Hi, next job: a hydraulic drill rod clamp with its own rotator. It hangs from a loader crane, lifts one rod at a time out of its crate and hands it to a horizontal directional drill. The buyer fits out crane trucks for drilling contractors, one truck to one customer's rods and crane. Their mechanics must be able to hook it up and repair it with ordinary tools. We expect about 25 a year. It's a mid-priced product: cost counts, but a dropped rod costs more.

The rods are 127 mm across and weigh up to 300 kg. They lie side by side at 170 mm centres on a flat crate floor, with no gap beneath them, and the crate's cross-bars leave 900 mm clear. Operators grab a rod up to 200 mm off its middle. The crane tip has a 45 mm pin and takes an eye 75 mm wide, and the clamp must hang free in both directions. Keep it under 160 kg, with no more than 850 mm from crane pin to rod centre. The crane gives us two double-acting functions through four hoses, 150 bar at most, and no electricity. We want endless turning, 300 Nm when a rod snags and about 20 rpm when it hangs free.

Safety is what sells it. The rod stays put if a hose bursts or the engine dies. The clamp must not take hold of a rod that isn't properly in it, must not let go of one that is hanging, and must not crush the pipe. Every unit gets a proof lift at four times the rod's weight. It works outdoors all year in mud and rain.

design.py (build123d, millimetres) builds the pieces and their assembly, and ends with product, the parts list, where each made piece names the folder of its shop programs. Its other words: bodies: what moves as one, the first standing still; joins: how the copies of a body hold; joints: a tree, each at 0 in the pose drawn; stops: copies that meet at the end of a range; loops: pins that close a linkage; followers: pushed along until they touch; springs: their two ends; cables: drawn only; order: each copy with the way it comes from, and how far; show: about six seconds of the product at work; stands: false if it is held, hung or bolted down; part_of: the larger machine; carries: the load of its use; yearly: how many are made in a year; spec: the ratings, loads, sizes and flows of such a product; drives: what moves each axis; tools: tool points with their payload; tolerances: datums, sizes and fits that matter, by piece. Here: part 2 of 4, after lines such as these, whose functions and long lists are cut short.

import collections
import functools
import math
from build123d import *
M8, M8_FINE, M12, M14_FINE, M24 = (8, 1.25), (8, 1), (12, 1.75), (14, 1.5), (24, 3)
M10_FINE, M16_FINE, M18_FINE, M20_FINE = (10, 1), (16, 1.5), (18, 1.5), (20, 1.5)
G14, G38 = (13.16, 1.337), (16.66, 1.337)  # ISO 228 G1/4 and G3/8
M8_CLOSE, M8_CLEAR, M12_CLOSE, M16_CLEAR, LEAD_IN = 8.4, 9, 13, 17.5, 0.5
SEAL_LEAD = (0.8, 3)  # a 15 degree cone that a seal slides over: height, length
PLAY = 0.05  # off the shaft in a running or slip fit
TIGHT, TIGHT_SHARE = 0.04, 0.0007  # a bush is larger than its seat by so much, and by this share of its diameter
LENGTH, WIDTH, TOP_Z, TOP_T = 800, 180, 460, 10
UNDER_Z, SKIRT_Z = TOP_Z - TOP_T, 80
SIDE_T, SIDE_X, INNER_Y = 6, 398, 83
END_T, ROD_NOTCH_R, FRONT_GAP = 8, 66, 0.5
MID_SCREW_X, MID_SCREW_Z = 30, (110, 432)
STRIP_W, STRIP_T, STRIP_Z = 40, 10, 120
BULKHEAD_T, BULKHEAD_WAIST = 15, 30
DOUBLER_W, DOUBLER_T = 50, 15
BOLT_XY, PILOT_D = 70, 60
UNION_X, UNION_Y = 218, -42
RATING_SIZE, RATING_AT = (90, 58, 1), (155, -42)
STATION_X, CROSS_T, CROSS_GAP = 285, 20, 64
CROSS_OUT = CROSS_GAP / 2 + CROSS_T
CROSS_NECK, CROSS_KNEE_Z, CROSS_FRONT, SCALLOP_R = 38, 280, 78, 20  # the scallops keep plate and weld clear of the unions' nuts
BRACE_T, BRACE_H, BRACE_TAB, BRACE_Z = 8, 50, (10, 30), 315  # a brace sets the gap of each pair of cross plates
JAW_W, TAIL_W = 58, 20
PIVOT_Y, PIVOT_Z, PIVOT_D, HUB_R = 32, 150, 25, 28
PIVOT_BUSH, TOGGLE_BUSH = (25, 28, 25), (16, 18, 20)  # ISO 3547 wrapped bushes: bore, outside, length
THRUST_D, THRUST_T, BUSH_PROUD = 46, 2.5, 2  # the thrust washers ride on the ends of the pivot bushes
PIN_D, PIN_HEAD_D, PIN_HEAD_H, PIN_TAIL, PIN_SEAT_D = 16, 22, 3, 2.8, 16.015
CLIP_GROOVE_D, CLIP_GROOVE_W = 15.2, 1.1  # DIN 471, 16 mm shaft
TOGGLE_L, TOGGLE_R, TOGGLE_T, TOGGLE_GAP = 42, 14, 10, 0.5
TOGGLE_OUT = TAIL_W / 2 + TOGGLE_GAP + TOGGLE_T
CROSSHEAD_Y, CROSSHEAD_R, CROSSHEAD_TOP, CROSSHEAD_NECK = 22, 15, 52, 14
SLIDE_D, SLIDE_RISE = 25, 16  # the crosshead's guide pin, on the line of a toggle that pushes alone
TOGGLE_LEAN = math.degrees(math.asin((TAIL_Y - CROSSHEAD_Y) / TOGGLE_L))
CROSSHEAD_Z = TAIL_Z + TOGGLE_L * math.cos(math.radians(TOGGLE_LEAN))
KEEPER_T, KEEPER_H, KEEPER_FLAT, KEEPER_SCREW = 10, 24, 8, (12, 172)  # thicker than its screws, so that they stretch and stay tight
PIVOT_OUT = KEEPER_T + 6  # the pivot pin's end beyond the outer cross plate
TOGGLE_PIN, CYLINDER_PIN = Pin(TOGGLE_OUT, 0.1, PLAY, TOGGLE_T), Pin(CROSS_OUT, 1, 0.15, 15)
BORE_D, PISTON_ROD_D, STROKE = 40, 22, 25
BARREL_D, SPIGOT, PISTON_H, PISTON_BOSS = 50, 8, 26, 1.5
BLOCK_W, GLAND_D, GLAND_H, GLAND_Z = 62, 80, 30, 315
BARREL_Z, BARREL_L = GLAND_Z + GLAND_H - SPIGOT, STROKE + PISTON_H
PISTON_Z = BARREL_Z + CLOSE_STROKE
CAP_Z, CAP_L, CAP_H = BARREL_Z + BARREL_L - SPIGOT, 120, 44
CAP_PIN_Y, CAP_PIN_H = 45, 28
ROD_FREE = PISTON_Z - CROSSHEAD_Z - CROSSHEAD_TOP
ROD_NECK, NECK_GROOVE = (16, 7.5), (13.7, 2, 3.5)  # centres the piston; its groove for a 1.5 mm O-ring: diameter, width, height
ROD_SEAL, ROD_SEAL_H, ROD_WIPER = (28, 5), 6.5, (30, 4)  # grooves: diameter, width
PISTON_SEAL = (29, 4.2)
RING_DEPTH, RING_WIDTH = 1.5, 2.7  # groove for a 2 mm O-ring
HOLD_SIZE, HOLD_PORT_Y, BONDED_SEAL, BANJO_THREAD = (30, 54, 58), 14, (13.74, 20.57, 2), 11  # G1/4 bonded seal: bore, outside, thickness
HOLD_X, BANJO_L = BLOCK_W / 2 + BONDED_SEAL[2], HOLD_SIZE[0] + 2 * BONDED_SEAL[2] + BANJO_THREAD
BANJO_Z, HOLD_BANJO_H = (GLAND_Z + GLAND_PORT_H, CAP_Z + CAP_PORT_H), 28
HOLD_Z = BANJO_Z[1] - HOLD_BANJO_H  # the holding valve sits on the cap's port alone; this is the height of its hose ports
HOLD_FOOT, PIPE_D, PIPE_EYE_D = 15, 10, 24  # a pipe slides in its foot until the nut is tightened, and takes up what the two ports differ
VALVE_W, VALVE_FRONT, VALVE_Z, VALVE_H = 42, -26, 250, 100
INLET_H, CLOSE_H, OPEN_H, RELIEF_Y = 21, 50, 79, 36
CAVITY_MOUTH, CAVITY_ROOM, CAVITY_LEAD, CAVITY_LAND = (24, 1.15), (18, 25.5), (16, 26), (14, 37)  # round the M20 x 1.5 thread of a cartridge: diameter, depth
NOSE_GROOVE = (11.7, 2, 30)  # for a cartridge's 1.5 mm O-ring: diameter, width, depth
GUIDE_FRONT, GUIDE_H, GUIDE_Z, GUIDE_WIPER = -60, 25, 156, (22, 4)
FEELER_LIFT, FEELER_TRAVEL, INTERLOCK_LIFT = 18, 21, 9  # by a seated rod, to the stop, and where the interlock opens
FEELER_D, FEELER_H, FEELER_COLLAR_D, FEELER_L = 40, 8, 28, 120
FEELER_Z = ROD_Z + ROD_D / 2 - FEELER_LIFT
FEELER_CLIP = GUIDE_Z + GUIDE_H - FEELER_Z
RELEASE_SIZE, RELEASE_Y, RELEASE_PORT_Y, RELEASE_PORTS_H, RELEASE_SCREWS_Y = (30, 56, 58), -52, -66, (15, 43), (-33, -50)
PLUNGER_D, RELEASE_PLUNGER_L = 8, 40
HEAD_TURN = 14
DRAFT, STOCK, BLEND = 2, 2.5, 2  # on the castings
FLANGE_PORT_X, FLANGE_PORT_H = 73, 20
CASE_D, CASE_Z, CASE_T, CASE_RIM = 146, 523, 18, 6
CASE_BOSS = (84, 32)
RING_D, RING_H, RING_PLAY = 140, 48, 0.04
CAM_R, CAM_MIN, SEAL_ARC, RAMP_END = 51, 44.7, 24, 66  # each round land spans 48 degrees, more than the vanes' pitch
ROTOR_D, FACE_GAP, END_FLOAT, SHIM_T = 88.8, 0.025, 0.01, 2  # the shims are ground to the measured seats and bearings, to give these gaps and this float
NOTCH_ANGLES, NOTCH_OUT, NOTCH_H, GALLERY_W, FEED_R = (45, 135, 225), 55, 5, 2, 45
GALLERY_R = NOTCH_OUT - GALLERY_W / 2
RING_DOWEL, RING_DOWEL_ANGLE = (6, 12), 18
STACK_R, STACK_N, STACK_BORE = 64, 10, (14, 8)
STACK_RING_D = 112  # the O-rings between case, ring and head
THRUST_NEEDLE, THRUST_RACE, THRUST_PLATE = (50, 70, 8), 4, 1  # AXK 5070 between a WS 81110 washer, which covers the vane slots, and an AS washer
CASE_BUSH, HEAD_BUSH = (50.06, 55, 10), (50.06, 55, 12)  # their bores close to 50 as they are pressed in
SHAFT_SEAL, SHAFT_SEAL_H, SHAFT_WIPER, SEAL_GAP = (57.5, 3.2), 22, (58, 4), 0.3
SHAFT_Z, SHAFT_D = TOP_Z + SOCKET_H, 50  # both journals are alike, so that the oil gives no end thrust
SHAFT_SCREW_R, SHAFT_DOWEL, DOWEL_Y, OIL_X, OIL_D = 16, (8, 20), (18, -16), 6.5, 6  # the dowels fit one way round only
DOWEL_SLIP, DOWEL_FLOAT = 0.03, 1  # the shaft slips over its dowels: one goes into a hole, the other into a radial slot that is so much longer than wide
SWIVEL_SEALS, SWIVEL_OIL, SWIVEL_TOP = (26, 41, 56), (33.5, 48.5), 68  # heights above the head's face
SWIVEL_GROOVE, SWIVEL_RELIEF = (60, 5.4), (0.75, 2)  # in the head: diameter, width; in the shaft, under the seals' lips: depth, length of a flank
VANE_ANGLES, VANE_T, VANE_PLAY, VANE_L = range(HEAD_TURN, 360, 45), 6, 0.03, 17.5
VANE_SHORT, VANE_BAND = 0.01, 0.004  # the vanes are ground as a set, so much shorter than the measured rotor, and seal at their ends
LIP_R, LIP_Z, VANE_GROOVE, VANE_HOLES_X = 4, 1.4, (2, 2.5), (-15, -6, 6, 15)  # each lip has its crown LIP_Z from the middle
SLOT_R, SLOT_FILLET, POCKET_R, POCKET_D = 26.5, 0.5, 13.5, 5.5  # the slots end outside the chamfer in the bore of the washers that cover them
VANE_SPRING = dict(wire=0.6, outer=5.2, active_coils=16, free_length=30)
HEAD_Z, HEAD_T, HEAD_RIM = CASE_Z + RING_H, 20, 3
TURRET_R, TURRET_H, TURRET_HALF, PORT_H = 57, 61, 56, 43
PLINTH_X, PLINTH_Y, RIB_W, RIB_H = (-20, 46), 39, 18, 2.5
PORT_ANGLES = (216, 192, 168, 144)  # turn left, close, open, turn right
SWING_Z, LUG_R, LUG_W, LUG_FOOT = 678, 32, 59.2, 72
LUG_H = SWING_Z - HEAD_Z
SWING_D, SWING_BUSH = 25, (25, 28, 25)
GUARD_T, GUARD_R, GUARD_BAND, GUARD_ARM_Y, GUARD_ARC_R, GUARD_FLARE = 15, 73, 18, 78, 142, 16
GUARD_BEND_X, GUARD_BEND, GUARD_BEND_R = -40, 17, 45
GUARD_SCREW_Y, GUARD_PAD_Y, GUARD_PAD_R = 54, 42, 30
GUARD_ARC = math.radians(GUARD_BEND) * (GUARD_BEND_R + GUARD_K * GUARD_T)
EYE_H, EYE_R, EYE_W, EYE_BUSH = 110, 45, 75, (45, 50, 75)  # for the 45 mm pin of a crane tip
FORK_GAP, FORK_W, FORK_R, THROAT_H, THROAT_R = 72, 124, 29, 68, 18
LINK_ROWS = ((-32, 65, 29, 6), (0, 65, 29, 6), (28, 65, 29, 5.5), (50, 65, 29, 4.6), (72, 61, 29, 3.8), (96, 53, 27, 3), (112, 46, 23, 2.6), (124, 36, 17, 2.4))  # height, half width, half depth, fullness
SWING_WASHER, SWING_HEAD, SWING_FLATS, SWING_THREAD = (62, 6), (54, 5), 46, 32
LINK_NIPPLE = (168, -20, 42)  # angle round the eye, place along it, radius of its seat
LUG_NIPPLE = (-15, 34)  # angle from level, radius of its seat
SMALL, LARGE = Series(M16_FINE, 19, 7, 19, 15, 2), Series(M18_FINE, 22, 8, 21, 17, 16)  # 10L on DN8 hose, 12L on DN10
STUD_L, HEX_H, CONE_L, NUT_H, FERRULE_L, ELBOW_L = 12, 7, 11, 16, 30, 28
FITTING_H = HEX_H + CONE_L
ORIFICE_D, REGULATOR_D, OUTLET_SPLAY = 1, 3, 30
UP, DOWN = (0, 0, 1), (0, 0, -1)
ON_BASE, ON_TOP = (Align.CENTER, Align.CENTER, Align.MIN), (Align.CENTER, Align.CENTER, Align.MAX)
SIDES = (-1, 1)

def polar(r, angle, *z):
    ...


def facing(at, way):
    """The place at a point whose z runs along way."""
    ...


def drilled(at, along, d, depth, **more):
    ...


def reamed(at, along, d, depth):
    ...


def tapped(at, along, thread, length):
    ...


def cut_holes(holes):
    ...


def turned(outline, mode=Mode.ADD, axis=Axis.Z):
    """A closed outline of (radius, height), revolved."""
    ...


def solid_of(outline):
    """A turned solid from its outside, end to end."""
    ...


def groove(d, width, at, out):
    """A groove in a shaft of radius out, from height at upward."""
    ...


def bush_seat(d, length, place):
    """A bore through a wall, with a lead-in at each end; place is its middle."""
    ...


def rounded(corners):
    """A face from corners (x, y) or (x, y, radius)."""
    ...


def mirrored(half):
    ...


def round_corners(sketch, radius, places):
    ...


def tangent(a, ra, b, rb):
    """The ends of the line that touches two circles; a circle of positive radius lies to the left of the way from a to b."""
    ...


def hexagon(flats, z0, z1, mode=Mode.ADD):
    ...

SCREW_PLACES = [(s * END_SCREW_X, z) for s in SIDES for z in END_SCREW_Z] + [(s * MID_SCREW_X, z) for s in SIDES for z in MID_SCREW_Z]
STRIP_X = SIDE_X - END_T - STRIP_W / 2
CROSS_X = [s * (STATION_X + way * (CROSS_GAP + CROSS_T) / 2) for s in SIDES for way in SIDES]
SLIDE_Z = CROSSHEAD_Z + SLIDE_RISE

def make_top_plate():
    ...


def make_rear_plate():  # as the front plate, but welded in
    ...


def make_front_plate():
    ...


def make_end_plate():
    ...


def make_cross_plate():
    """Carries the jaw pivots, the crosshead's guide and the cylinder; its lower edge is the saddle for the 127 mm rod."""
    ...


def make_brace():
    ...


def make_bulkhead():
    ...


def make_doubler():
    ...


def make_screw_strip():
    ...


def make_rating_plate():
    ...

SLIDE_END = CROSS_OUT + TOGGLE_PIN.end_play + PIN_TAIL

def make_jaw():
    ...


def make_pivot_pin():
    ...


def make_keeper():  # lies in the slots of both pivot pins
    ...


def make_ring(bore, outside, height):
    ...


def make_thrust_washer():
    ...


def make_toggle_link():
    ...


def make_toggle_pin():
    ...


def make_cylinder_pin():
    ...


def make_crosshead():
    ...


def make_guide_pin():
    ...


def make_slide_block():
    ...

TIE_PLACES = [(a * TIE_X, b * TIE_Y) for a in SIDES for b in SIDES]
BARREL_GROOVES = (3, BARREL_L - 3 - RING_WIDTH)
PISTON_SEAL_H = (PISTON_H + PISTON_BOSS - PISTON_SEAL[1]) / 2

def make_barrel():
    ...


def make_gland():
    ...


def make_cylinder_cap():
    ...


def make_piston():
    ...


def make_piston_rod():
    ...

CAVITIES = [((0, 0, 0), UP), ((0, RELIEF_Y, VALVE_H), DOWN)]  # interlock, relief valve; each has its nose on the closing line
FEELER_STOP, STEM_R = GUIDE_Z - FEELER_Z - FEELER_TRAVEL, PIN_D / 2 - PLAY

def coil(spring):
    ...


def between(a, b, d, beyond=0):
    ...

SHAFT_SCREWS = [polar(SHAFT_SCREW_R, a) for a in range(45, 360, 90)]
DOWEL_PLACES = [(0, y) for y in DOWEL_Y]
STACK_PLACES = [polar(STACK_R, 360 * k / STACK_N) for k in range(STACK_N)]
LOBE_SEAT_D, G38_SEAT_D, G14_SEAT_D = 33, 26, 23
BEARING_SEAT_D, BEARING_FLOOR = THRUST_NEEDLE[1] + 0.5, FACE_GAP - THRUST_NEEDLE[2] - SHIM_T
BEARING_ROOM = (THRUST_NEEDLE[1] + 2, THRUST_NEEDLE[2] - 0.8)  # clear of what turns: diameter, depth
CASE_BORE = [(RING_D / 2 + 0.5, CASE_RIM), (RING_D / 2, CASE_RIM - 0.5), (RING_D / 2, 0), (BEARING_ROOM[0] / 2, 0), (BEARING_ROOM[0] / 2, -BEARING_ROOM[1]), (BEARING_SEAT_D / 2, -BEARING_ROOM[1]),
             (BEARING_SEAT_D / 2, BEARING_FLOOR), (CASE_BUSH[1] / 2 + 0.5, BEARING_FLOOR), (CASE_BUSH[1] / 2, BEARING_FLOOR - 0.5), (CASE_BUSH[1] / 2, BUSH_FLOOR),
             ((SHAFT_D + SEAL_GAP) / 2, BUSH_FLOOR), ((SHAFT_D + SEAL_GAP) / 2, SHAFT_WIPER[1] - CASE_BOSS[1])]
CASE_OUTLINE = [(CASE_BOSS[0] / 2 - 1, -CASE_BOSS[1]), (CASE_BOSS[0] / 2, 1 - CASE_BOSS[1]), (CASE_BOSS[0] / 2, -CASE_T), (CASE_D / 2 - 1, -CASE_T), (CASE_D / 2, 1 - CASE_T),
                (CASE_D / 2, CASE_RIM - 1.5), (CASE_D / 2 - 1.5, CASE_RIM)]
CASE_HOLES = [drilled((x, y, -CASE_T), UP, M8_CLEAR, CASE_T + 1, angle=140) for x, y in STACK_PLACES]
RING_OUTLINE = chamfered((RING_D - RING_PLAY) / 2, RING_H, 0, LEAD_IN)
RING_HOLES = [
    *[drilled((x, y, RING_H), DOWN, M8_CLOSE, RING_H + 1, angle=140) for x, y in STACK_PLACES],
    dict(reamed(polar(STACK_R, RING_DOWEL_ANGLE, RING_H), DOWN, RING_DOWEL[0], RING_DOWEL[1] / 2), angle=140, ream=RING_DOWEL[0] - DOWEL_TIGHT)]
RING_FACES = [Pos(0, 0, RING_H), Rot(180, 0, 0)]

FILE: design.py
def make_lower_case():
    with BuildPart() as case:
        turned([*CASE_BORE, (SHAFT_WIPER[0] / 2, SHAFT_WIPER[1] - CASE_BOSS[1]), (SHAFT_WIPER[0] / 2, -CASE_BOSS[1]), *CASE_OUTLINE])
        with Locations((0, 0, -SHAFT_SEAL_H)):
            Cylinder(SHAFT_SEAL[0] / 2, SHAFT_SEAL[1], align=ON_TOP, mode=Mode.SUBTRACT)
        with Locations(*[(x, y, -CASE_T) for x, y in STACK_PLACES]):
            Cylinder(STACK_BORE[0] / 2, STACK_BORE[1], align=ON_BASE, mode=Mode.SUBTRACT)
        cut_holes(CASE_HOLES)
    return case.part


RAMP_TURN = math.cos(math.radians(RAMP_END - SEAL_ARC))
BLEND_R = (CAM_MIN - CAM_R * RAMP_TURN) / (1 - RAMP_TURN)  # the arc that leads a ramp's straight into the working radius
RAMP_START, RAMP_TOP, BLEND_AT = polar(CAM_MIN, SEAL_ARC), polar(CAM_R, RAMP_END), polar(CAM_R - BLEND_R, RAMP_END)
RAMP_KNEE = tuple(Vector(BLEND_AT) + Vector(polar(BLEND_R, SEAL_ARC)))[:2]


def cam_outline():
    """Two lobes, so that the oil's pushes on the rotor cancel; four ramps lead out to the vanes' working radius."""
    with BuildSketch() as cam:
        with BuildLine():
            for s in SIDES:
                ThreePointArc((s * RAMP_START[0], RAMP_START[1]), (s * CAM_MIN, 0), (s * RAMP_START[0], -RAMP_START[1]))
                ThreePointArc((RAMP_TOP[0], s * RAMP_TOP[1]), (0, s * CAM_R), (-RAMP_TOP[0], s * RAMP_TOP[1]))
                for t in SIDES:
                    a, b, c = [(s * x, t * y) for x, y in (RAMP_START, RAMP_KNEE, RAMP_TOP)]
                    Line(a, b)
                    RadiusArc(b, c, -s * t * BLEND_R)
        make_face()
    return cam.sketch.face()


def notch(angle, corner=2.5):  # lets the oil in or out over the length of one ramp
    corners = [polar(r, angle + s * (RAMP_END - SEAL_ARC) / 2) for r, s in ((CAM_MIN - 6, -1), (NOTCH_OUT, -1), (NOTCH_OUT, 1), (CAM_MIN - 6, 1))]
    with BuildSketch() as sector:
        with BuildLine():
            Polyline(corners[2], corners[3], corners[0], corners[1])
            RadiusArc(corners[1], corners[2], -NOTCH_OUT)
        make_face()
        round_corners(sector, corner, corners)
    return sector.sketch.face()


def gallery_line():  # joins two opposite ramps; the ring's other face joins the other two
    return Edge.make_three_point_arc(*[polar(GALLERY_R, NOTCH_ANGLES[0] - a, 0) for a in (0, 90, 180)])


def make_stator_ring():
    a = STACK_RING_D / 2
    with BuildSketch() as ports:
        SlotArc(gallery_line(), GALLERY_W)
        add([notch(angle) for angle in NOTCH_ANGLES])
    with BuildPart() as ring:
        solid_of(RING_OUTLINE)
        extrude(cam_outline(), amount=RING_H, dir=UP, mode=Mode.SUBTRACT)
        for place, inward in zip(RING_FACES, (DOWN, UP)):
            extrude(place * ports.sketch, amount=NOTCH_H, dir=inward, mode=Mode.SUBTRACT)
        for z in (0, RING_H - RING_DEPTH):
            turned([(a, z), (a + RING_WIDTH, z), (a + RING_WIDTH, z + RING_DEPTH), (a, z + RING_DEPTH)], Mode.SUBTRACT)
        cut_holes(RING_HOLES)
    return ring.part


def make_case_shim():
    return make_ring(THRUST_NEEDLE[0] + 1, THRUST_NEEDLE[1], SHIM_T)


def make_head_shim():
    return make_ring(THRUST_NEEDLE[0] + 1, THRUST_NEEDLE[1], SHIM_T)


def bush_outline(bore, outside, length):
    """The outside and the bore of a bush, from its top down, at its size before it is pressed in."""
    a, b = bore / 2, (outside * (1 + TIGHT_SHARE) + TIGHT) / 2
    return [(b - 0.4, length), (b, length - 0.8), (b, 0.8), (b - 0.4, 0)], [(a + 0.25, length), (a, length - 0.25), (a, 0.25), (a + 0.25, 0)]


@functools.cache
def make_bush(*size):
    outside, bore = bush_outline(*size)
    with BuildPart() as bush:
        turned(outside + bore[::-1])
    return bush.part


def make_case_bush():
    return make_bush(*CASE_BUSH)


def make_head_bush():
    return make_bush(*HEAD_BUSH)


ROTOR_Z, ROTOR_H = CASE_Z - SHAFT_Z + FACE_GAP, RING_H - 2 * FACE_GAP
ROTOR_MID, VANE_H, SWIVEL_Z = ROTOR_Z + ROTOR_H / 2, ROTOR_H - VANE_SHORT, HEAD_Z - SHAFT_Z
SHAFT_L = SWIVEL_Z + SWIVEL_TOP
JOURNAL_R = (SHAFT_D - PLAY) / 2
SHAFT_OUTLINE = [(JOURNAL_R - SEAL_LEAD[0], 0), (JOURNAL_R, SEAL_LEAD[1]), (JOURNAL_R, ROTOR_Z), (ROTOR_D / 2, ROTOR_Z), (ROTOR_D / 2, ROTOR_Z + ROTOR_H),
                 (JOURNAL_R, ROTOR_Z + ROTOR_H), (JOURNAL_R, SHAFT_L - SEAL_LEAD[1]), (JOURNAL_R - SEAL_LEAD[0], SHAFT_L)]
POCKETS = [drilled(polar(SLOT_R, a, ROTOR_MID), polar(-1, a, 0), POCKET_D, SLOT_R - POCKET_R, angle=180) for a in VANE_ANGLES]
DOWEL_HOLE = dict(reamed((*DOWEL_PLACES[0], 0), UP, SHAFT_DOWEL[0], SHAFT_DOWEL[1] / 2), angle=140, ream=SHAFT_DOWEL[0] + DOWEL_SLIP)
SHAFT_HOLES = [
    *[tapped((x, y, 0), UP, M12, 19) for x, y in SHAFT_SCREWS],
    *[drilled((s * OIL_X, 0, 0), UP, OIL_D, ROTOR_Z + 15) for s in SIDES],
    *[dict(tapped((s * OIL_X, 0, SHAFT_L), DOWN, M10_FINE, 9.5), depth=SHAFT_L - ROTOR_Z - 14) for s in SIDES],
    *[drilled((s * JOURNAL_R, 0, SWIVEL_Z + h), (-s, 0, 0), 5, JOURNAL_R - OIL_X) for s, h in zip((1, -1), SWIVEL_OIL)]]
VANE_HOLES = [drilled((x, -VANE_L, 0), (0, 1, 0), VANE_GROOVE[0] - 0.2, VANE_L - VANE_GROOVE[1] + 0.2) for x in VANE_HOLES_X]


def port_relief(height):
    """The shaft is eased round each oil hole, from the top down, so that the seals pass the hole's edge untouched."""
    middle, half, (depth, flank) = SWIVEL_Z + height, SWIVEL_GROOVE[1] / 2, SWIVEL_RELIEF
    return [(JOURNAL_R, middle + half + flank), (JOURNAL_R - depth, middle + half), (JOURNAL_R - depth, middle - half), (JOURNAL_R, middle - half - flank)]


def dowel_slot():
    with BuildSketch() as slot:
        with Locations(DOWEL_PLACES[1]):
            SlotCenterToCenter(DOWEL_FLOAT, DOWEL_HOLE["ream"], rotation=90)
    return slot.sketch.face()


def make_rotor_shaft():
    with BuildPart() as shaft:
        solid_of([*SHAFT_OUTLINE[:-2], *[corner for h in SWIVEL_OIL for corner in port_relief(h)[::-1]], *SHAFT_OUTLINE[-2:]])
        with BuildSketch(Plane.XY.offset(ROTOR_Z - 1)):
            with PolarLocations(SLOT_R, len(VANE_ANGLES), start_angle=VANE_ANGLES[0]):
                RectangleRounded(ROTOR_D / 2, VANE_T, SLOT_FILLET, align=(Align.MIN, Align.CENTER))
        extrude(amount=ROTOR_H + 2, mode=Mode.SUBTRACT)
        extrude(dowel_slot(), amount=DOWEL_HOLE["depth"], dir=UP, mode=Mode.SUBTRACT)
        chamfer(shaft.faces().sort_by(Axis.Z)[0].inner_wires()[0].edges(), LEAD_IN)
        for hole in [*POCKETS, DOWEL_HOLE, *SHAFT_HOLES]:
            cut_holes([hole])
    return shaft.part


@functools.cache
def make_vane():
    """A blade with two round lips at the origin. Holes join the groove between them to its foot, so that the oil presses alike on both ends and none is shut in."""
    with BuildPart() as vane:
        with BuildSketch(Plane.YZ):
            with Locations(*[(-VANE_L, s * LIP_Z) for s in SIDES]):
                SlotOverall(2 * VANE_L, 2 * LIP_R)
            Rectangle(2 * VANE_L, VANE_T - VANE_PLAY, mode=Mode.INTERSECT)
            Rectangle(2 * VANE_GROOVE[1], VANE_GROOVE[0], mode=Mode.SUBTRACT)
        extrude(amount=VANE_H / 2, both=True)
        cut_holes(VANE_HOLES)
    return vane.part


def tip_on_arc(radius):
    return round(LIP_R + math.sqrt((radius - LIP_R) ** 2 - LIP_Z**2), 2)


def vane_tip(angle):
    """The radius at which a vane meets the cam, on an arc or on the straight of a ramp."""
    up_the_ramp = math.radians(abs((angle - HEAD_TURN + 90) % 180 - 90) - SEAL_ARC)
    if up_the_ramp <= 0:
        return tip_on_arc(CAM_MIN)
    return min(tip_on_arc(CAM_R), round(LIP_R + (CAM_MIN - LIP_R - LIP_Z * math.sin(up_the_ramp)) / math.cos(up_the_ramp), 2))


VANE_TIPS = [vane_tip(a) for a in VANE_ANGLES]
# All eight vane springs are alike; they are three pieces only because they stand at three lengths
VANE_SPRINGS = {name: dict(VANE_SPRING, fitted_length=round(tip - VANE_L - POCKET_R, 2)) for name, tip in zip(("Vane spring in", "Vane spring on ramp", "Vane spring out"), VANE_TIPS)}


def make_vane_spring_in():
    return coil(VANE_SPRINGS["Vane spring in"])


def make_vane_spring_out():
    return coil(VANE_SPRINGS["Vane spring out"])


def make_vane_spring_on_ramp():
    return coil(VANE_SPRINGS["Vane spring on ramp"])


NEEDLE_FLOOR = THRUST_NEEDLE[2] + SHIM_T + END_FLOAT - FACE_GAP
HEAD_BORES = [(RING_D, 0), BEARING_ROOM, (BEARING_SEAT_D, NEEDLE_FLOOR), (HEAD_BUSH[1], NEEDLE_FLOOR + HEAD_BUSH[2] + 0.2), (SHAFT_D + SEAL_GAP, SWIVEL_TOP + 2)]  # diameter, depth
HEAD_GROOVES = [(*size, h - size[1] / 2) for size, heights in ((SHAFT_SEAL, SWIVEL_SEALS), (SWIVEL_GROOVE, SWIVEL_OIL)) for h in heights]
LUG_NIPPLE_AT = tuple(Vector(0, -LUG_NIPPLE[1], 0).rotate(Axis.X, -LUG_NIPPLE[0]) + Vector(0, 0, LUG_H))
LUG_NIPPLE_WAY = tuple(Vector(0, -1, 0).rotate(Axis.X, -LUG_NIPPLE[0]))
HEAD_FACE_HOLES = [
    *[dict(tapped((x, y, 0), UP, M8, 15), depth=17, angle=140) for x, y in STACK_PLACES],
    dict(reamed(polar(STACK_R, RING_DOWEL_ANGLE, 0), UP, RING_DOWEL[0], RING_DOWEL[1] / 2), angle=140),
    *[drilled(polar(FEED_R, a, 0), UP, 6, PORT_H, angle=140) for a in PORT_ANGLES[::3]]]
HEAD_SPOTS = [
    *[drilled(polar(TURRET_R + 6, a, PORT_H), polar(-1, a, 0), G14_SEAT_D, 6, angle=180) for a in PORT_ANGLES],
    drilled(Vector(LUG_NIPPLE_AT) + Vector(LUG_NIPPLE_WAY) * 6, -Vector(LUG_NIPPLE_WAY), 14, 6, angle=180)]
HEAD_HOLES = [
    *[tapped(polar(TURRET_R, a, PORT_H), polar(-1, a, 0), G14, STUD_L + 1) for a in PORT_ANGLES],
    dict(tapped(LUG_NIPPLE_AT, -Vector(LUG_NIPPLE_WAY), M8_FINE, 8), depth=LUG_NIPPLE[1] - 10)]
HEAD_JIG_HOLES = [
    *[between(polar(TURRET_R - STUD_L - 3, a, PORT_H + 0.45 * (h - PORT_H)), polar(SWIVEL_GROOVE[0] / 2, a, h), 5, 1.5) for a, h in zip(PORT_ANGLES[1:3], SWIVEL_OIL)],
    between((0, LUG_R + 5, SWIVEL_TOP - 2), (0, SHAFT_D / 2 - 1, SWIVEL_TOP + 0.5), 2.5),  # drains the room over the shaft
    *[tapped((0, s * GUARD_SCREW_Y, HEAD_T), DOWN, M8, 12) for s in SIDES]]


@functools.cache
def head_casting():
    """A lid with a plinth, which fans out into a turret for the four ports, and a ribbed lug; parted under its rim."""
    root = TURRET_H - 10
    with BuildPart() as lug:
        for r, half in ((LUG_R, LUG_W / 2 + 8), (LUG_R + RIB_H, RIB_W / 2)):
            with BuildSketch(Plane.YZ):
                add(rounded(mirrored(tangent((r + 1.2, root), 0, (0, LUG_H), r))))
                with Locations((0, LUG_H)):
                    Circle(r)
            extrude(amount=half, both=True)
        fillet([e for e in lug.edges() if math.isclose(abs(e.center().X), RIB_W / 2) and e.center().Z > TURRET_H], 1.2)
        with BuildSketch(Plane.XZ):
            add(rounded(mirrored([(LUG_W / 2 + 4, root), (LUG_W / 2 + 2, LUG_H + LUG_R + 5)])))
        extrude(amount=2 * LUG_R, both=True, mode=Mode.INTERSECT)
    with BuildPart() as casting:
        with BuildSketch(Plane.XY.offset(HEAD_T)) as plan:
            neck, nose = [[(x, s * PLINTH_Y) for s in SIDES] for x in PLINTH_X]
            with BuildLine():
                fan = CenterArc((0, 0), TURRET_R + 3.5, 180 - TURRET_HALF, 2 * TURRET_HALF)
                Polyline(fan @ 1, neck[0], *nose, neck[1], fan @ 0)
            make_face()
            round_corners(plan, 22, nose)
            round_corners(plan, 8, [*neck, *[polar(TURRET_R, 180 + s * TURRET_HALF) for s in SIDES]])
        extrude(amount=TURRET_H - HEAD_T, dir=UP, taper=DRAFT)
        fillet(casting.faces().sort_by(Axis.Z)[-1].edges(), 3)
        with BuildSketch(Plane.XZ):
            add(rounded([(0, -HEAD_RIM - STOCK), (CASE_D / 2 + 0.8, -HEAD_RIM - STOCK), (CASE_D / 2 - 0.2, HEAD_T, 3), (0, HEAD_T)]))
        revolve(axis=Axis.Z)
        fillet(casting.faces().filter_by(Plane.XY).sort_by(Axis.Z)[1].inner_wires()[0].edges(), BLEND)
        add(lug.part)
        fillet([e for e in casting.edges(Select.NEW) if e.length > LUG_W], BLEND)
    return casting.part


def make_rotator_head():
    with BuildPart() as head:
        add(head_casting())
        split(bisect_by=Plane.XY.offset(-HEAD_RIM))
        steps = [(0, -HEAD_RIM)]
        for d, depth in HEAD_BORES:
            mouth = steps[-1][1]
            steps += [(d / 2, mouth), (d / 2, depth)] if (d, depth) in HEAD_BORES[1:3] else [(d / 2 + LEAD_IN, mouth), (d / 2, mouth + LEAD_IN), (d / 2, depth)]
        turned([*steps, (0, steps[-1][1])], Mode.SUBTRACT)
        for d, width, at in HEAD_GROOVES:
            with Locations((0, 0, at)):
                Cylinder(d / 2, width, align=ON_BASE, mode=Mode.SUBTRACT)
        with Locations(*[(s * (LUG_W / 2 + 10), 0, LUG_FOOT) for s in SIDES]):
            Box(20, 3 * LUG_R, 3 * LUG_R, align=ON_BASE, mode=Mode.SUBTRACT)
        bush_seat(SWING_BUSH[1], LUG_W, Pos(0, 0, LUG_H) * Rot(0, 90, 0))
        cut_holes(HEAD_FACE_HOLES + HEAD_SPOTS + HEAD_HOLES + HEAD_JIG_HOLES)
    return head.part


GUARD_HOLES = [drilled((0, s * GUARD_SCREW_Y, GUARD_T), DOWN, M8_CLEAR, GUARD_T + 1) for s in SIDES]


def guard_loop(inset):
    knee, arm = GUARD_BEND_X - GUARD_ARC - 1, GUARD_ARM_Y - inset
    start = tangent((GUARD_BEND_X + 1, -arm), 0, (0, 0), GUARD_R - inset)[1]
    half = [start, (GUARD_BEND_X + 1, -arm), (knee, -arm), (knee - 100, -arm - 100 * math.tan(math.radians(GUARD_FLARE)))]
    with BuildSketch() as shape:
        add(rounded([*half, *[(x, -y) for x, y in reversed(half)]]))
        Circle(GUARD_ARC_R - inset, mode=Mode.INTERSECT)
        Circle(GUARD_R - inset)
        round_corners(shape, 26 - inset, [polar(GUARD_ARC_R - inset, s * 140) for s in SIDES])
    return shape.sketch.face()


def guard_blank():
    """The guard in the flat: a ring on the head, with a pad for each screw, drawn out into a loop round the hose ends."""
    with BuildSketch() as opening:
        add(guard_loop(GUARD_BAND))
        with Locations(*[(0, s * (GUARD_PAD_Y + GUARD_PAD_R)) for s in SIDES]):
            Circle(GUARD_PAD_R, mode=Mode.SUBTRACT)
        round_corners(opening, 12, [(a * GUARD_PAD_R * 0.85, s * GUARD_SCREW_Y) for a in SIDES for s in SIDES])
    return (guard_loop(0) - opening.sketch).face()


def make_hose_guard():
    blank, hinge = guard_blank(), Axis((GUARD_BEND_X, 0, GUARD_T + GUARD_BEND_R), (0, 1, 0))
    with BuildPart() as guard:
        extrude(blank.split(Plane.YZ.offset(GUARD_BEND_X)), amount=GUARD_T, dir=UP)
        revolve(guard.faces().filter_by(Plane.YZ).group_by(Axis.X)[0], hinge, GUARD_BEND)
        loop = extrude(blank.split(Plane.YZ.offset(GUARD_BEND_X - GUARD_ARC), Keep.BOTTOM), amount=GUARD_T, dir=UP, mode=Mode.PRIVATE)
        add(loop.translate((GUARD_ARC, 0, 0)).rotate(hinge, GUARD_BEND))
        cut_holes(GUARD_HOLES)
    return guard.part


# ================================================================ swing link; its origin is the swing pin, which runs along x
LINK_NIPPLE_WAY = (math.cos(math.radians(LINK_NIPPLE[0])), 0, math.sin(math.radians(LINK_NIPPLE[0])))
LINK_NIPPLE_AT = tuple(Vector(0, LINK_NIPPLE[1], EYE_H) + Vector(LINK_NIPPLE_WAY) * LINK_NIPPLE[2])
LINK_SPOTS = [drilled(Vector(LINK_NIPPLE_AT) + Vector(LINK_NIPPLE_WAY) * 8, -Vector(LINK_NIPPLE_WAY), 16, 8, angle=180)]
LINK_HOLES = [
    reamed((FORK_W / 2, 0, 0), (-1, 0, 0), SWING_D, FORK_W),
    dict(tapped(LINK_NIPPLE_AT, -Vector(LINK_NIPPLE_WAY), M8_FINE, 8), depth=LINK_NIPPLE[2] - EYE_BUSH[0] / 2)]
SWING_END = FORK_W / 2 + SWING_THREAD
SWING_RELIEF = (19.6, 6)
SWING_OUTLINE = [(M24[0] / 2 - 2, SWING_END), (M24[0] / 2, SWING_END - 2), (M24[0] / 2, FORK_W / 2 - SWING_RELIEF[1]), ((SWING_D - PLAY) / 2, FORK_W / 2 - SWING_RELIEF[1]),
                 ((SWING_D - PLAY) / 2, -FORK_W / 2), (SWING_HEAD[0] / 2, -FORK_W / 2), (SWING_HEAD[0] / 2, 1 - FORK_W / 2 - SWING_HEAD[1]), (SWING_HEAD[0] / 2 - 1, -FORK_W / 2 - SWING_HEAD[1])]


def link_section(z, half_x, half_y, fullness):
    """A full oval with a faint ridge at the parting, from which both halves lean in."""
    lean, halves = math.tan(math.radians(DRAFT + 1)) * half_y, []
    for side in SIDES:
        points = []
        for k in range(17):
            x, y = polar(1, 180 * k / 16)
            reach = (abs(x) ** fullness + abs(y) ** fullness) ** (-1 / fullness)
            points.append(((half_x - lean * y * reach) * x * reach, side * half_y * y * reach, z))
        halves.append(Edge.make_spline(points, [Vector(-lean, side * half_y), Vector(-lean, -side * half_y)]))
    return Wire(halves)


def fork_outline(stock=0):
    """The room between the legs, in x and z."""
    return rounded(mirrored([(FORK_GAP / 2 - stock, -2 * FORK_R), (FORK_GAP / 2 - stock, THROAT_H - stock, THROAT_R - stock)]))


@functools.cache
def link_casting():
    with BuildPart() as casting:
        add(Solid.make_loft([link_section(*row) for row in LINK_ROWS]))
        with BuildSketch(Plane.YZ):  # the legs end round
            Polygon((0, -FORK_R - 0.5), (3 * FORK_R, 0), (3 * FORK_R, 2 * EYE_H), (-3 * FORK_R, 2 * EYE_H), (-3 * FORK_R, 0), align=None)
            with Locations((0, 0)):
                Rectangle(6 * FORK_R, 2 * FORK_R + 2, align=(Align.CENTER, Align.MAX), mode=Mode.SUBTRACT)
            Circle(FORK_R + 0.5)
        extrude(amount=FORK_W, both=True, mode=Mode.INTERSECT)
        with BuildSketch(Plane.XY.offset(EYE_H)):
            face = EYE_W / 2 + STOCK
            add(rounded([(0, -face), (31.5, -face), (EYE_R - 2, -26, 12), (EYE_R, -2), (EYE_R + 1, 0), (EYE_R, 2), (EYE_R - 2, 26, 12), (31.5, face), (0, face)]))
        revolve(axis=Axis((0, 0, EYE_H), (0, 1, 0)))
    return casting.part


def link_pattern():
    """The casting with its fork, which has stock and draft toward the parting."""
    with BuildPart() as pattern:
        add(link_casting())
        extrude(Plane.XZ * fork_outline(STOCK + 1), amount=EYE_W / 2 + 5, both=True, taper=-DRAFT, mode=Mode.SUBTRACT)
    return pattern.part


def leg_flat(side):
    """What is milled off the outside of a leg, in x and z."""
    return rounded([(side * FORK_W / 2, -2 * FORK_R), (side * FORK_W / 2, FORK_R + 10, 11), (side * FORK_W, FORK_R + 10), (side * FORK_W, -2 * FORK_R)])


def make_swing_link():
    with BuildPart() as link:
        add(link_casting())
        for room in (fork_outline(), leg_flat(-1), leg_flat(1)):
            extrude(Plane.XZ * room, amount=EYE_W, both=True, mode=Mode.SUBTRACT)
        Box(2 * FORK_W, EYE_W, 4 * EYE_H, mode=Mode.INTERSECT)
        bush_seat(EYE_BUSH[1], EYE_W, Pos(0, 0, EYE_H) * Rot(90, 0, 0))
        cut_holes(LINK_SPOTS + LINK_HOLES)
    return link.part


def make_swing_pin():
    with BuildPart() as pin:
        solid_of(SWING_OUTLINE)
        groove(*SWING_RELIEF, FORK_W / 2 - SWING_RELIEF[1], SWING_D / 2)
        Box(SWING_FLATS, 2 * SWING_HEAD[0], 3 * SWING_END, mode=Mode.INTERSECT)
    return pin.part


def make_swing_washer():
    return make_ring(SWING_D + 0.5, *SWING_WASHER)


# ================================================================ bought parts
@functools.cache
def make_cap_screw(d, length):  # ISO 4762
    head, key = {8: (13, 6), 12: (18, 10), 16: (24, 14)}[d]
    with BuildPart() as screw:
        turned([(0, -length), (d / 2 - 0.6, -length), (d / 2, 0.6 - length), (d / 2, 0), (head / 2, 0), (head / 2, 0.9 * d), (head / 2 - 0.09 * d, d), (0, d)])
        hexagon(key, 0.45 * d, d, Mode.SUBTRACT)
    return screw.part


@functools.cache
def make_countersunk_screw(length):  # ISO 10642 M8
    with BuildPart() as screw:
        turned([(0, -length), (3.2, -length), (4, 0.8 - length), (4, -4.96), (8.96, 0), (0, 0)])
        hexagon(5, -3.5, 0, Mode.SUBTRACT)
    return screw.part


def make_pipe_plug(d, length):  # also an ISO 4026 set screw; DIN 906, drawn without its taper
    with BuildPart() as screw:
        turned([(0, -length), (d / 2 - 0.6, -length), (d / 2, 0.6 - length), (d / 2, 0), (0, 0)])
        hexagon(d / 2, -length / 2, 0, Mode.SUBTRACT)
    return screw.part


def chamfered_hexagon(flats, z0, z1):
    edge = flats * 0.062
    with BuildPart(mode=Mode.PRIVATE) as blank:
        hexagon(flats, z0, z1)
        turned([(0, z0), (flats / 2 - 0.1, z0), (flats * 0.585, z0 + edge), (flats * 0.585, z1 - edge), (flats / 2 - 0.1, z1), (0, z1)], Mode.INTERSECT)
    return blank.part


@functools.cache
def make_nut(d, flats, height, collar=0):  # ISO 7040, or a plain locknut without a collar
    with BuildPart() as nut:
        add(chamfered_hexagon(flats, 0, height))
        if collar:
            turned([(0, height), (0.47 * flats, height), (0.47 * flats, height + collar / 2), (0.4 * flats, height + collar), (0, height + collar)])
        Cylinder(d / 2, 4 * height, mode=Mode.SUBTRACT)
    return nut.part


def make_dowel(d, length):  # ISO 2338 or ISO 8734
    with BuildPart() as pin:
        turned([(0, 0), (0.4 * d, 0), (d / 2, d / 10), (d / 2, length - d / 10), (0.4 * d, length), (0, length)])
    return pin.part


def make_o_ring(bore, cord):
    with BuildPart() as ring:
        Torus((bore + cord) / 2, cord / 2)
    return ring.part


@functools.cache
def make_circlip():  # DIN 471, 16 mm shaft
    with BuildPart() as clip:
        with BuildSketch():
            with Locations((0, -0.4)):
                Circle(9.5)
            with Locations((0, 9.2)):
                RectangleRounded(10, 4, 1.5)
            Circle(CLIP_GROOVE_D / 2, mode=Mode.SUBTRACT)
            Rectangle(2, 12, align=(Align.CENTER, Align.MIN), mode=Mode.SUBTRACT)
            with Locations((-3, 9.2), (3, 9.2)):
                Circle(0.85, mode=Mode.SUBTRACT)
        extrude(amount=1)
    return clip.part


def make_eye_bush():
    """Wrapped bronze, with diamond grease pockets and a hole under the nipple."""
    with BuildPart() as bush:
        add(make_bush(*EYE_BUSH))
        diamond = Solid.extrude(Face(Wire.make_polygon([(0, -2, 0), (0, 0, -2.8), (0, 2, 0), (0, 0, 2.8)])), (1.5, 0, 0)).translate((EYE_BUSH[0] / 2 - 0.9, 0, 0))
        add([diamond.rotate(Axis.Z, 20 * k + 10 * row).translate((0, 0, 6.5 + 6.2 * row)) for row in range(11) for k in range(18)], mode=Mode.SUBTRACT)
        cut_holes([drilled(polar(EYE_BUSH[1] / 2, LINK_NIPPLE[0], EYE_W / 2 - LINK_NIPPLE[1]), polar(-1, LINK_NIPPLE[0], 0), 5, 4)])
    return bush.part


@functools.cache
def make_needle_cage():
    """The shaft washer of a needle thrust bearing, with the cage on it."""
    bore, outside, height = THRUST_NEEDLE
    with BuildPart() as cage:
        turned([(bore / 2, 0), (outside / 2, 0), (outside / 2, THRUST_RACE), (outside / 2 - 0.3, THRUST_RACE), (outside / 2 - 0.3, height - THRUST_PLATE), (bore / 2, height - THRUST_PLATE)])
    return cage.part


@functools.cache
def make_grease_nipple():  # DIN 71412 A
    with BuildPart() as nipple:
        turned([(0, -5.5), (4, -5.5), (4, 0), (2.4, 0), (2.4, 6), (3.25, 7.2), (3.25, 8.3), (2, 10), (0, 10)])
        hexagon(9, 0, 3)
        Cylinder(1, 11, mode=Mode.SUBTRACT)
    return nipple.part


def make_nipple_cap():
    """With the loop of its retaining strap."""
    with BuildPart() as cap:
        with BuildSketch(Plane.XZ):
            with Locations((5, 8)):
                SlotOverall(10, 6)
                SlotOverall(8, 4, mode=Mode.SUBTRACT)
            with Locations((4, 0)):
                Rectangle(20, 30, align=(Align.MIN, Align.CENTER), mode=Mode.INTERSECT)
        extrude(amount=1.5, both=True)
        turned([(2.4, 3), (6, 3), (6, 4.5), (4.8, 5), (4.8, 10.5), (3.5, 12), (0, 12), (0, 10), (2, 10), (3.25, 8.3), (3.25, 7.2), (2.4, 6)])
    return cap.part


@functools.cache
def make_adapter(size, stud, flats, orifice=0):  # ISO 8434-1 stud coupling, with a soft seal under its hexagon
    with BuildPart() as fitting:
        turned([(0, -STUD_L), (stud[0] / 2, -STUD_L), (stud[0] / 2, 0), (size.thread[0] / 2, HEX_H), (size.thread[0] / 2, FITTING_H), (0, FITTING_H)])
        add(chamfered_hexagon(flats, 0, HEX_H))
        Cylinder(SMALL.bore / 2, 3 * FITTING_H, mode=Mode.SUBTRACT)
        if orifice:
            turned([(orifice / 2, FITTING_H - 7), (SMALL.bore / 2 + 1, FITTING_H - 7), (SMALL.bore / 2 + 1, FITTING_H - 5), (orifice / 2, FITTING_H - 5)])
    return fitting.part


UNION_L = TOP_T + 8 + CONE_L


@functools.cache
def make_bulkhead_union():  # ISO 8434-1, 10L
    with BuildPart() as fitting:
        turned([(0, -UNION_L), (M16_FINE[0] / 2, -UNION_L), (M16_FINE[0] / 2, FITTING_H), (0, FITTING_H)])
        add(chamfered_hexagon(22, 0, HEX_H))
        Cylinder(SMALL.bore / 2, 3 * UNION_L, mode=Mode.SUBTRACT)
    return fitting.part


def hose_mouth(size, elbow):
    """Where the hose leaves its end fitting, and which way."""
    return ((ELBOW_L + FERRULE_L + size.stem, 0, ELBOW_L), (1, 0, 0)) if elbow else ((0, 0, 15 + FERRULE_L), UP)


@functools.cache
def make_hose_end(size, elbow):
    """A crimped DKOL end with its swivel nut; the origin is where it seats on the coupling."""
    mouth, way = hose_mouth(size, elbow)
    r = size.ferrule / 2
    with BuildPart() as end:
        with BuildLine() as path:
            FilletPolyline((0, 0, 0), (0, 0, ELBOW_L), mouth, radius=16) if elbow else Line((0, 0, 0), mouth)
        add(chamfered_hexagon(size.nut, -NUT_H / 2, NUT_H / 2))
        Cylinder(size.thread[0] / 2, NUT_H, align=ON_TOP, mode=Mode.SUBTRACT)
        with BuildSketch():
            Circle(size.bore / 2 + 1.8)
        sweep(path=path.line)
        with BuildPart(mode=Mode.PRIVATE) as ferrule:
            turned([(0, 0), (r - 0.5, 0), (r - 0.5, 7 - FERRULE_L), (r - 1, 6 - FERRULE_L), (r, 5 - FERRULE_L), (r, 1 - FERRULE_L), (r - 1, -FERRULE_L), (0, -FERRULE_L)])
        add(ferrule.part.moved(facing(mouth, way)))
        with BuildSketch():
            Circle(size.bore / 2 - 0.5)
        sweep(path=path.line, mode=Mode.SUBTRACT)
    return end.part


@functools.cache
def make_quick_coupling():  # ISO 7241-A plug on a crimped stem
    with BuildPart() as plug:
        turned([(3, 0), (10.5, 0), (10.5, 30), (7, 30), (7, 58), (10.2, 58), (10.2, 64), (8.5, 66), (10.2, 68), (10.2, 80), (8, 82), (3, 82)])
        add(chamfered_hexagon(27, 36, 58) - Cylinder(3, 120, mode=Mode.PRIVATE))
    return plug.part


@functools.cache
def make_marker_tie():
    r = LARGE.ferrule / 2 - 0.5
    with BuildPart() as tie:
        add(make_ring(2 * r, 2 * r + 2.4, 4.5))
        with Locations((r + 3.3, 0, -1)):
            Box(5.5, 7, 6.5, align=ON_BASE)
    return tie.part


def make_test_point():  # G1/4, with its screw cap
    with BuildPart() as point:
        turned([(2, -STUD_L), (G14[0] / 2, -STUD_L), (G14[0] / 2, 0), (9.5, 0), (9.5, 4), (11.5, 4), (11.5, 21), (10, 23), (0, 23), (0, 4), (2, 4)])
    return point.part

@functools.cache
def make_holding_valve():
    """A pilot-operated check valve that a banjo bolt holds on the cap's port, with a 10L cone for the pipe to the gland; +x is away from the cylinder."""
    middle = HOLD_SIZE[0] / 2
    with BuildPart() as valve:
        with BuildSketch(Plane.YZ):
            with Locations((0, HOLD_SIZE[2] / 2 - HOLD_FOOT)):
                RectangleRounded(*HOLD_SIZE[1:], 4)
        extrude(amount=HOLD_SIZE[0])
        with Locations((middle, 0, -HOLD_FOOT)):
            Cylinder(SMALL.thread[0] / 2, CONE_L, align=ON_TOP)
        for hole in (drilled((HOLD_SIZE[0], 0, HOLD_BANJO_H), (-1, 0, 0), G14[0] + 0.2, HOLD_SIZE[0] + 1), drilled((middle, 0, -HOLD_FOOT - CONE_L), UP, PIPE_D + 0.1, CONE_L, angle=180),
                     *[dict(tapped((HOLD_SIZE[0], s * HOLD_PORT_Y, 0), (-1, 0, 0), G38, STUD_L + 2), depth=22) for s in SIDES],
                     between((middle - 3, HOLD_PORT_Y, 0), (middle - 3, 0, HOLD_BANJO_H), 5), between((middle - 3, -HOLD_PORT_Y, 0), (middle - 1, 0, -HOLD_FOOT - 1), 5)):
            cut_holes([hole])
    return valve.part


@functools.cache
def make_banjo_pipe():  # a G1/4 banjo eye with a stub of 10 mm pipe
    length = HOLD_Z - HOLD_FOOT - BANJO_Z[0] - 4
    with BuildPart() as pipe:
        Cylinder(PIPE_EYE_D / 2, HOLD_SIZE[0], rotation=(0, 90, 0))
        Cylinder(PIPE_D / 2, length, align=ON_BASE)
        Cylinder(G14[0] / 2 + 0.1, HOLD_SIZE[0], rotation=(0, 90, 0), mode=Mode.SUBTRACT)
        Cylinder(SMALL.bore / 2, length, align=ON_BASE, mode=Mode.SUBTRACT)
    return pipe.part


@functools.cache
def make_pipe_nut():  # ISO 8434-1 10L, drawn in one with its cutting ring
    with BuildPart() as nut:
        add(chamfered_hexagon(SMALL.nut, -NUT_H / 2, NUT_H / 2))
        Cylinder(SMALL.thread[0] / 2, NUT_H, align=ON_TOP, mode=Mode.SUBTRACT)
        Cylinder(PIPE_D / 2, 2 * NUT_H, mode=Mode.SUBTRACT)
    return nut.part


@functools.cache
def make_banjo_bolt():  # G1/4
    r, length = G14[0] / 2, BANJO_L
    with BuildPart() as bolt:
        turned([(3, -length), (r, -length), (r, -25), (r - 1.3, -24), (r - 1.3, -16), (r, -15), (r, 0), (0, 0), (0, -16), (3, -16)])
        add(chamfered_hexagon(19, 0, 7))
        with Locations((0, 0, -20)):
            Cylinder(2.5, 20, rotation=(90, 0, 0), mode=Mode.SUBTRACT)
    return bolt.part


@functools.cache
def make_cartridge(plunger):
    """A screw-in valve for an M20 x 1.5 cavity: worked by a plunger, or with a capped adjuster."""
    nose, tip = (CAVITY_LAND[0] - 2 * PLAY) / 2, 2 - CAVITY_LAND[1]
    with BuildPart() as valve:
        turned([(0, tip), (nose, tip), (nose, -25), (7.5, -24), (7.5, -9), (M20_FINE[0] / 2, -9), (M20_FINE[0] / 2, 0), (0, 0)])
        add(chamfered_hexagon(27, 0, 10))
        groove(*NOSE_GROOVE[:2], -NOSE_GROOVE[2] - NOSE_GROOVE[1], nose)
        with Locations((0, 0, -INLET_H)):
            Cylinder(2.5, 20, rotation=(90, 0, 0), mode=Mode.SUBTRACT)
        with Locations((0, 0, 3 - INLET_H)):
            Cylinder(3.5, 20, align=ON_TOP, mode=Mode.SUBTRACT)
        if plunger:
            with Locations((0, 0, 10)):
                Cylinder(PLUNGER_D / 2, FEELER_TRAVEL + 10, align=ON_TOP, mode=Mode.SUBTRACT)
        else:
            turned([(0, 10), (9, 10), (9, 36), (7, 38), (0, 38)])
    return valve.part


PLUNGER_L = VALVE_Z - FEELER_Z - FEELER_L - 1
RELEASE_THREADS = [*[tapped((-RELEASE_SIZE[0] / 2, RELEASE_PORT_Y, h), (1, 0, 0), G38, STUD_L + 2) for h in RELEASE_PORTS_H], *[tapped((0, y, 0), UP, M8, 13) for y in RELEASE_SCREWS_Y]]


def make_release_valve():
    """A line-mounted valve that is open while its plunger is pressed in; the origin is on the feeler's axis."""
    back = RELEASE_Y + RELEASE_SIZE[1] / 2
    with BuildPart() as valve:
        with Locations((0, RELEASE_Y)):
            Box(*RELEASE_SIZE, align=ON_BASE)
        cut_holes([*RELEASE_THREADS, drilled((0, back, RELEASE_SIZE[2] / 2), (0, -1, 0), PLUNGER_D, RELEASE_PLUNGER_L + back + STEM_R + 3, angle=180)])
        with Locations((0, RELEASE_PORT_Y, RELEASE_SIZE[2] / 2)):
            Cylinder(3, RELEASE_PORTS_H[1] - RELEASE_PORTS_H[0], mode=Mode.SUBTRACT)
    return valve.part


def make_release_plunger():
    """Its ball end is the origin."""
    r = (PLUNGER_D - PLAY) / 2
    with BuildPart() as plunger:
        with BuildSketch(Plane.XZ):
            add(rounded([(0, 0), (r, 0, r - 0.1), (r, RELEASE_PLUNGER_L), (0, RELEASE_PLUNGER_L)]))
        revolve(axis=Axis.Z)
    return plunger.part


# ================================================================ places
STATIONS = [Pos(-STATION_X, 0, 0), Pos(STATION_X, 0, 0) * Rot(0, 0, 180)]  # +x of a station points to the middle bay
ACROSS = Plane.YZ.location
ARMS = [station * Rot(0, 0, turn) for station in STATIONS for turn in (0, 180)]  # +y of an arm points outward
JAWS = [arm * Pos(0, PIVOT_Y, PIVOT_Z) * ACROSS for arm in ARMS]
TOGGLES = [arm * Pos(0, CROSSHEAD_Y, CROSSHEAD_Z) * ACROSS * Rot(0, 0, TOGGLE_LEAN - 90) for arm in ARMS]
TOGGLE_PINS = [toggle * Pos(x, 0, 0) for toggle in TOGGLES for x in (0, TOGGLE_L)]
ENDS = [station * Rot(0, 0, 180) for station in STATIONS]  # +x points to the end plate, through which the pins go in
PIVOTS = [end * Pos(0, s * PIVOT_Y, PIVOT_Z) * ACROSS for end in ENDS for s in SIDES]
CAP_PINS = [end * Pos(0, s * CAP_PIN_Y, CAP_Z + CAP_PIN_H) * Rot(0, -90, 0) for end in ENDS for s in SIDES]
CROSSHEADS = [Pos(s * STATION_X, 0, CROSSHEAD_Z) * ACROSS for s in SIDES]
SLIDES = [Pos(s * STATION_X, 0, SLIDE_Z) * Rot(0, 0, turn) * ACROSS for s in SIDES for turn in (0, 180)]  # z points along a guide pin, to each end in turn
HOLDS = [station * Pos(HOLD_X, 0, HOLD_Z) for station in STATIONS]
VALVE, GUIDE, RELEASE, FEELER = [Pos(0, 0, z) for z in (VALVE_Z, GUIDE_Z, GUIDE_Z + GUIDE_H, FEELER_Z)]
CARTRIDGES = [VALVE * facing(at, -Vector(along)) for at, along in CAVITIES]
FLANGE, SHAFT = Pos(0, 0, TOP_Z), Pos(0, 0, SHAFT_Z)
CASE, HEAD, LINK = [Pos(0, 0, z) * Rot(0, 0, HEAD_TURN) for z in (CASE_Z, HEAD_Z, SWING_Z)]
SWING = LINK * Rot(0, 90, 0)
VANES = [SHAFT * Rot(0, 0, a - 90) * Pos(0, 0, ROTOR_MID) for a in VANE_ANGLES]  # +y is outward
VANE_SEATS = [p * facing((0, POCKET_R, 0), (0, 1, 0)) for p in VANES]
ROTOR_FACES = [CASE * Pos(0, 0, FACE_GAP) * Rot(180, 0, 0), HEAD * Pos(0, 0, -FACE_GAP)]  # z points away from the rotor
NIPPLES = [LINK * facing(LINK_NIPPLE_AT, LINK_NIPPLE_WAY), HEAD * facing(LUG_NIPPLE_AT, LUG_NIPPLE_WAY), *[p * Pos(0, 0, CROSS_OUT + PIVOT_OUT) for p in PIVOTS]]


def port(at, way, toward):
    return Plane(at, x_dir=toward, z_dir=way).location


CRANE_PORTS = [HEAD * port(polar(TURRET_R, a, PORT_H), polar(1, a, 0), UP) for a in PORT_ANGLES]
FLANGE_PORTS = [FLANGE * port((s * FLANGE_PORT_X, 0, FLANGE_PORT_H), (s, 0, 0), UP) for s in SIDES]  # open, close
UNIONS = [port((s * UNION_X, UNION_Y, TOP_Z), UP, polar(1, turn, 0)) for s, turn in zip(SIDES, (184, -15))]
RELEASE_PORTS = [RELEASE * port((-RELEASE_SIZE[0] / 2, RELEASE_PORT_Y, h), (-1, 0, 0), UP) for h in RELEASE_PORTS_H]  # in, out
VALVE_INLETS = [VALVE * port((0, VALVE_FRONT, h), (0, -1, 0), (s, 0, 0)) for s, h in zip(SIDES, (OPEN_H, INLET_H))]
OUTLETS = [(s, s * t, h) for s in SIDES for t, h in ((1, OPEN_H), (-1, CLOSE_H))]  # which station, to the front or the rear, how high
VALVE_OUTLETS = [VALVE * port((s * VALVE_W / 2, 0, h), (s, 0, 0), (0, *polar(1, t * OUTLET_SPLAY - 90))) for s, t, h in OUTLETS]
HOLD_PORTS = [hold * port((HOLD_SIZE[0], s * HOLD_PORT_Y, 0), (1, 0, 0), DOWN) for hold in HOLDS for s in SIDES]
SEAT = Pos(0, 0, FITTING_H)
STRAIGHT_ENDS = [p * SEAT for p in FLANGE_PORTS] + [p * Pos(0, 0, -UNION_L) * Rot(180, 0, 0) for p in UNIONS] + [p * SEAT for p in RELEASE_PORTS]
ELBOW_ENDS = [p * SEAT for p in UNIONS + VALVE_INLETS + HOLD_PORTS + VALVE_OUTLETS]
CRANE_ELBOWS = [p * SEAT for p in CRANE_PORTS]
COUPLINGS = [port((x, y, 13.5), (1, 0, 0), (0, 1, 0)) for x, y in ((250, 290), (370, 335), (370, 245), (385, 380))]

if __name__ == "__main__":
    assembly = Compound(children=[
        Pos(0, 0, UNDER_Z) * make_top_plate(),  # Top plate-1
        Plane.XZ.offset(-INNER_Y - SIDE_T).location * make_rear_plate(),  # Rear plate-1
        Plane.XZ.offset(INNER_Y).location * make_front_plate(),  # Front plate-1
        *[Plane.YZ.offset(x).location * make_end_plate() for x in (-SIDE_X, SIDE_X - END_T)],  # End plate
        *[Plane.YZ.offset(x - CROSS_T / 2).location * make_cross_plate() for x in CROSS_X],  # Cross plate
        *[Pos(s * STATION_X, BRACE_T - CROSS_FRONT, BRACE_Z) * Plane.XZ.location * make_brace() for s in SIDES],  # Brace
        *[Plane.YZ.offset(s * MID_SCREW_X - BULKHEAD_T / 2).location * make_bulkhead() for s in SIDES],  # Bulkhead
        *[Pos(s * BOLT_XY, 0, UNDER_Z - DOUBLER_T) * make_doubler() for s in SIDES],  # Doubler
        *[Pos(s * STRIP_X, STRIP_T / 2 - INNER_Y, 0) * Rot(0, 0, 90 - 90 * s) * Plane.XZ.location * make_screw_strip() for s in SIDES],  # Screw strip
        *[facing((x, -INNER_Y - SIDE_T, z), (0, -1, 0)) * make_countersunk_screw(16) for x, z in SCREW_PLACES],  # Front screw
        Pos(*RATING_AT, TOP_Z) * make_rating_plate(),  # Rating plate-1
        *[p * make_jaw() for p in JAWS],  # Jaw
        *[p * Pos(0, 0, z) * make_bush(*PIVOT_BUSH) for p in JAWS for z in (-JAW_W / 2 - BUSH_PROUD, JAW_W / 2 + BUSH_PROUD - PIVOT_BUSH[2])],  # Pivot bush
        *[p * Pos(0, 0, z) * make_thrust_washer() for p in JAWS for z in (-CROSS_GAP / 2 + 0.25, JAW_W / 2 + 0.25)],  # Thrust washer
        *[p * make_pivot_pin() for p in PIVOTS],  # Pivot pin
        *[s * Plane.YZ.offset(CROSS_OUT).location * make_keeper() for s in ENDS],  # Keeper
        *[p * facing((CROSS_OUT + KEEPER_T, s * KEEPER_SCREW[0], KEEPER_SCREW[1]), (1, 0, 0)) * make_cap_screw(8, 25) for p in ENDS for s in SIDES],  # Keeper screw
        *[p * Pos(0, 0, z) * make_toggle_link() for p in TOGGLES for z in (-TOGGLE_OUT, TOGGLE_OUT - TOGGLE_T)],  # Toggle link
        *[p * make_toggle_pin() for p in TOGGLE_PINS],  # Toggle pin
        *[p * Pos(0, 0, -TAIL_W / 2) * make_bush(*TOGGLE_BUSH) for p in TOGGLE_PINS],  # Toggle bush
        *[p * Pos(0, 0, TOGGLE_OUT + TOGGLE_PIN.end_play + PLAY) * make_circlip() for p in TOGGLE_PINS],  # Circlip
        *[p * Pos(0, 0, CROSS_OUT + CYLINDER_PIN.end_play + PLAY) * make_circlip() for p in CAP_PINS],  # Circlip
        FEELER * Pos(0, 0, FEELER_CLIP) * make_circlip(),  # Circlip-13
        *[p * Pos(0, 0, SLIDE_END - PIN_TAIL + PLAY) * make_circlip() for p in SLIDES],  # Circlip
        *[p * Pos(0, 0, -TAIL_W / 2) * make_crosshead() for p in CROSSHEADS],  # Crosshead
        *[p * make_guide_pin() for p in SLIDES[::2]],  # Guide pin
        *[p * Pos(0, 0, CROSS_GAP / 2) * make_slide_block() for p in SLIDES],  # Slide block
        *[p * facing((-(SLIDE_D - PLAY) / 2 - 16, SLIDE_RISE, 0), (-1, 0, 0)) * make_pipe_plug(8, 16) for p in CROSSHEADS],  # Set screw
        *[p * Pos(0, 0, PISTON_Z - ROD_FREE) * make_piston_rod() for p in STATIONS],  # Piston rod
        *[p * Pos(0, 0, PISTON_Z) * make_piston() for p in STATIONS],  # Piston
        *[p * Pos(0, 0, PISTON_Z + NECK_GROOVE[2] + NECK_GROOVE[1] / 2) * make_o_ring(13.5, 1.5) for p in STATIONS],  # Piston O-ring
        *[p * Pos(0, 0, PISTON_Z + PISTON_SEAL_H + 0.3) * make_ring(PISTON_SEAL[0], BORE_D + 1.4, PISTON_SEAL[1] - 1.2) for p in STATIONS],  # Piston seal
        *[p * Pos(0, 0, GLAND_Z) * make_gland() for p in STATIONS],  # Gland
        *[p * Pos(0, 0, GLAND_Z + ROD_SEAL_H) * make_ring(PISTON_ROD_D - 0.9, ROD_SEAL[0], ROD_SEAL[1] - 1.4) for p in STATIONS],  # Rod seal
        *[p * Pos(0, 0, GLAND_Z) * make_ring(PISTON_ROD_D - 1.1, ROD_WIPER[0] + 0.3, ROD_WIPER[1]) for p in STATIONS],  # Rod wiper
        *[p * Pos(0, 0, BARREL_Z) * make_barrel() for p in STATIONS],  # Barrel
        *[p * Pos(0, 0, BARREL_Z + z + RING_WIDTH / 2) * make_o_ring(BARREL_D - 2 * RING_DEPTH, 2) for p in STATIONS for z in BARREL_GROOVES],  # Barrel O-ring
        *[p * Pos(0, 0, CAP_Z) * make_cylinder_cap() for p in STATIONS],  # Cylinder cap
        *[p * facing((x, y, GLAND_Z), DOWN) * make_cap_screw(8, 80) for p in STATIONS for x, y in TIE_PLACES],  # Tie screw
        *[p * make_cylinder_pin() for p in CAP_PINS],  # Cylinder pin
        *[p * make_holding_valve() for p in HOLDS],  # Holding valve
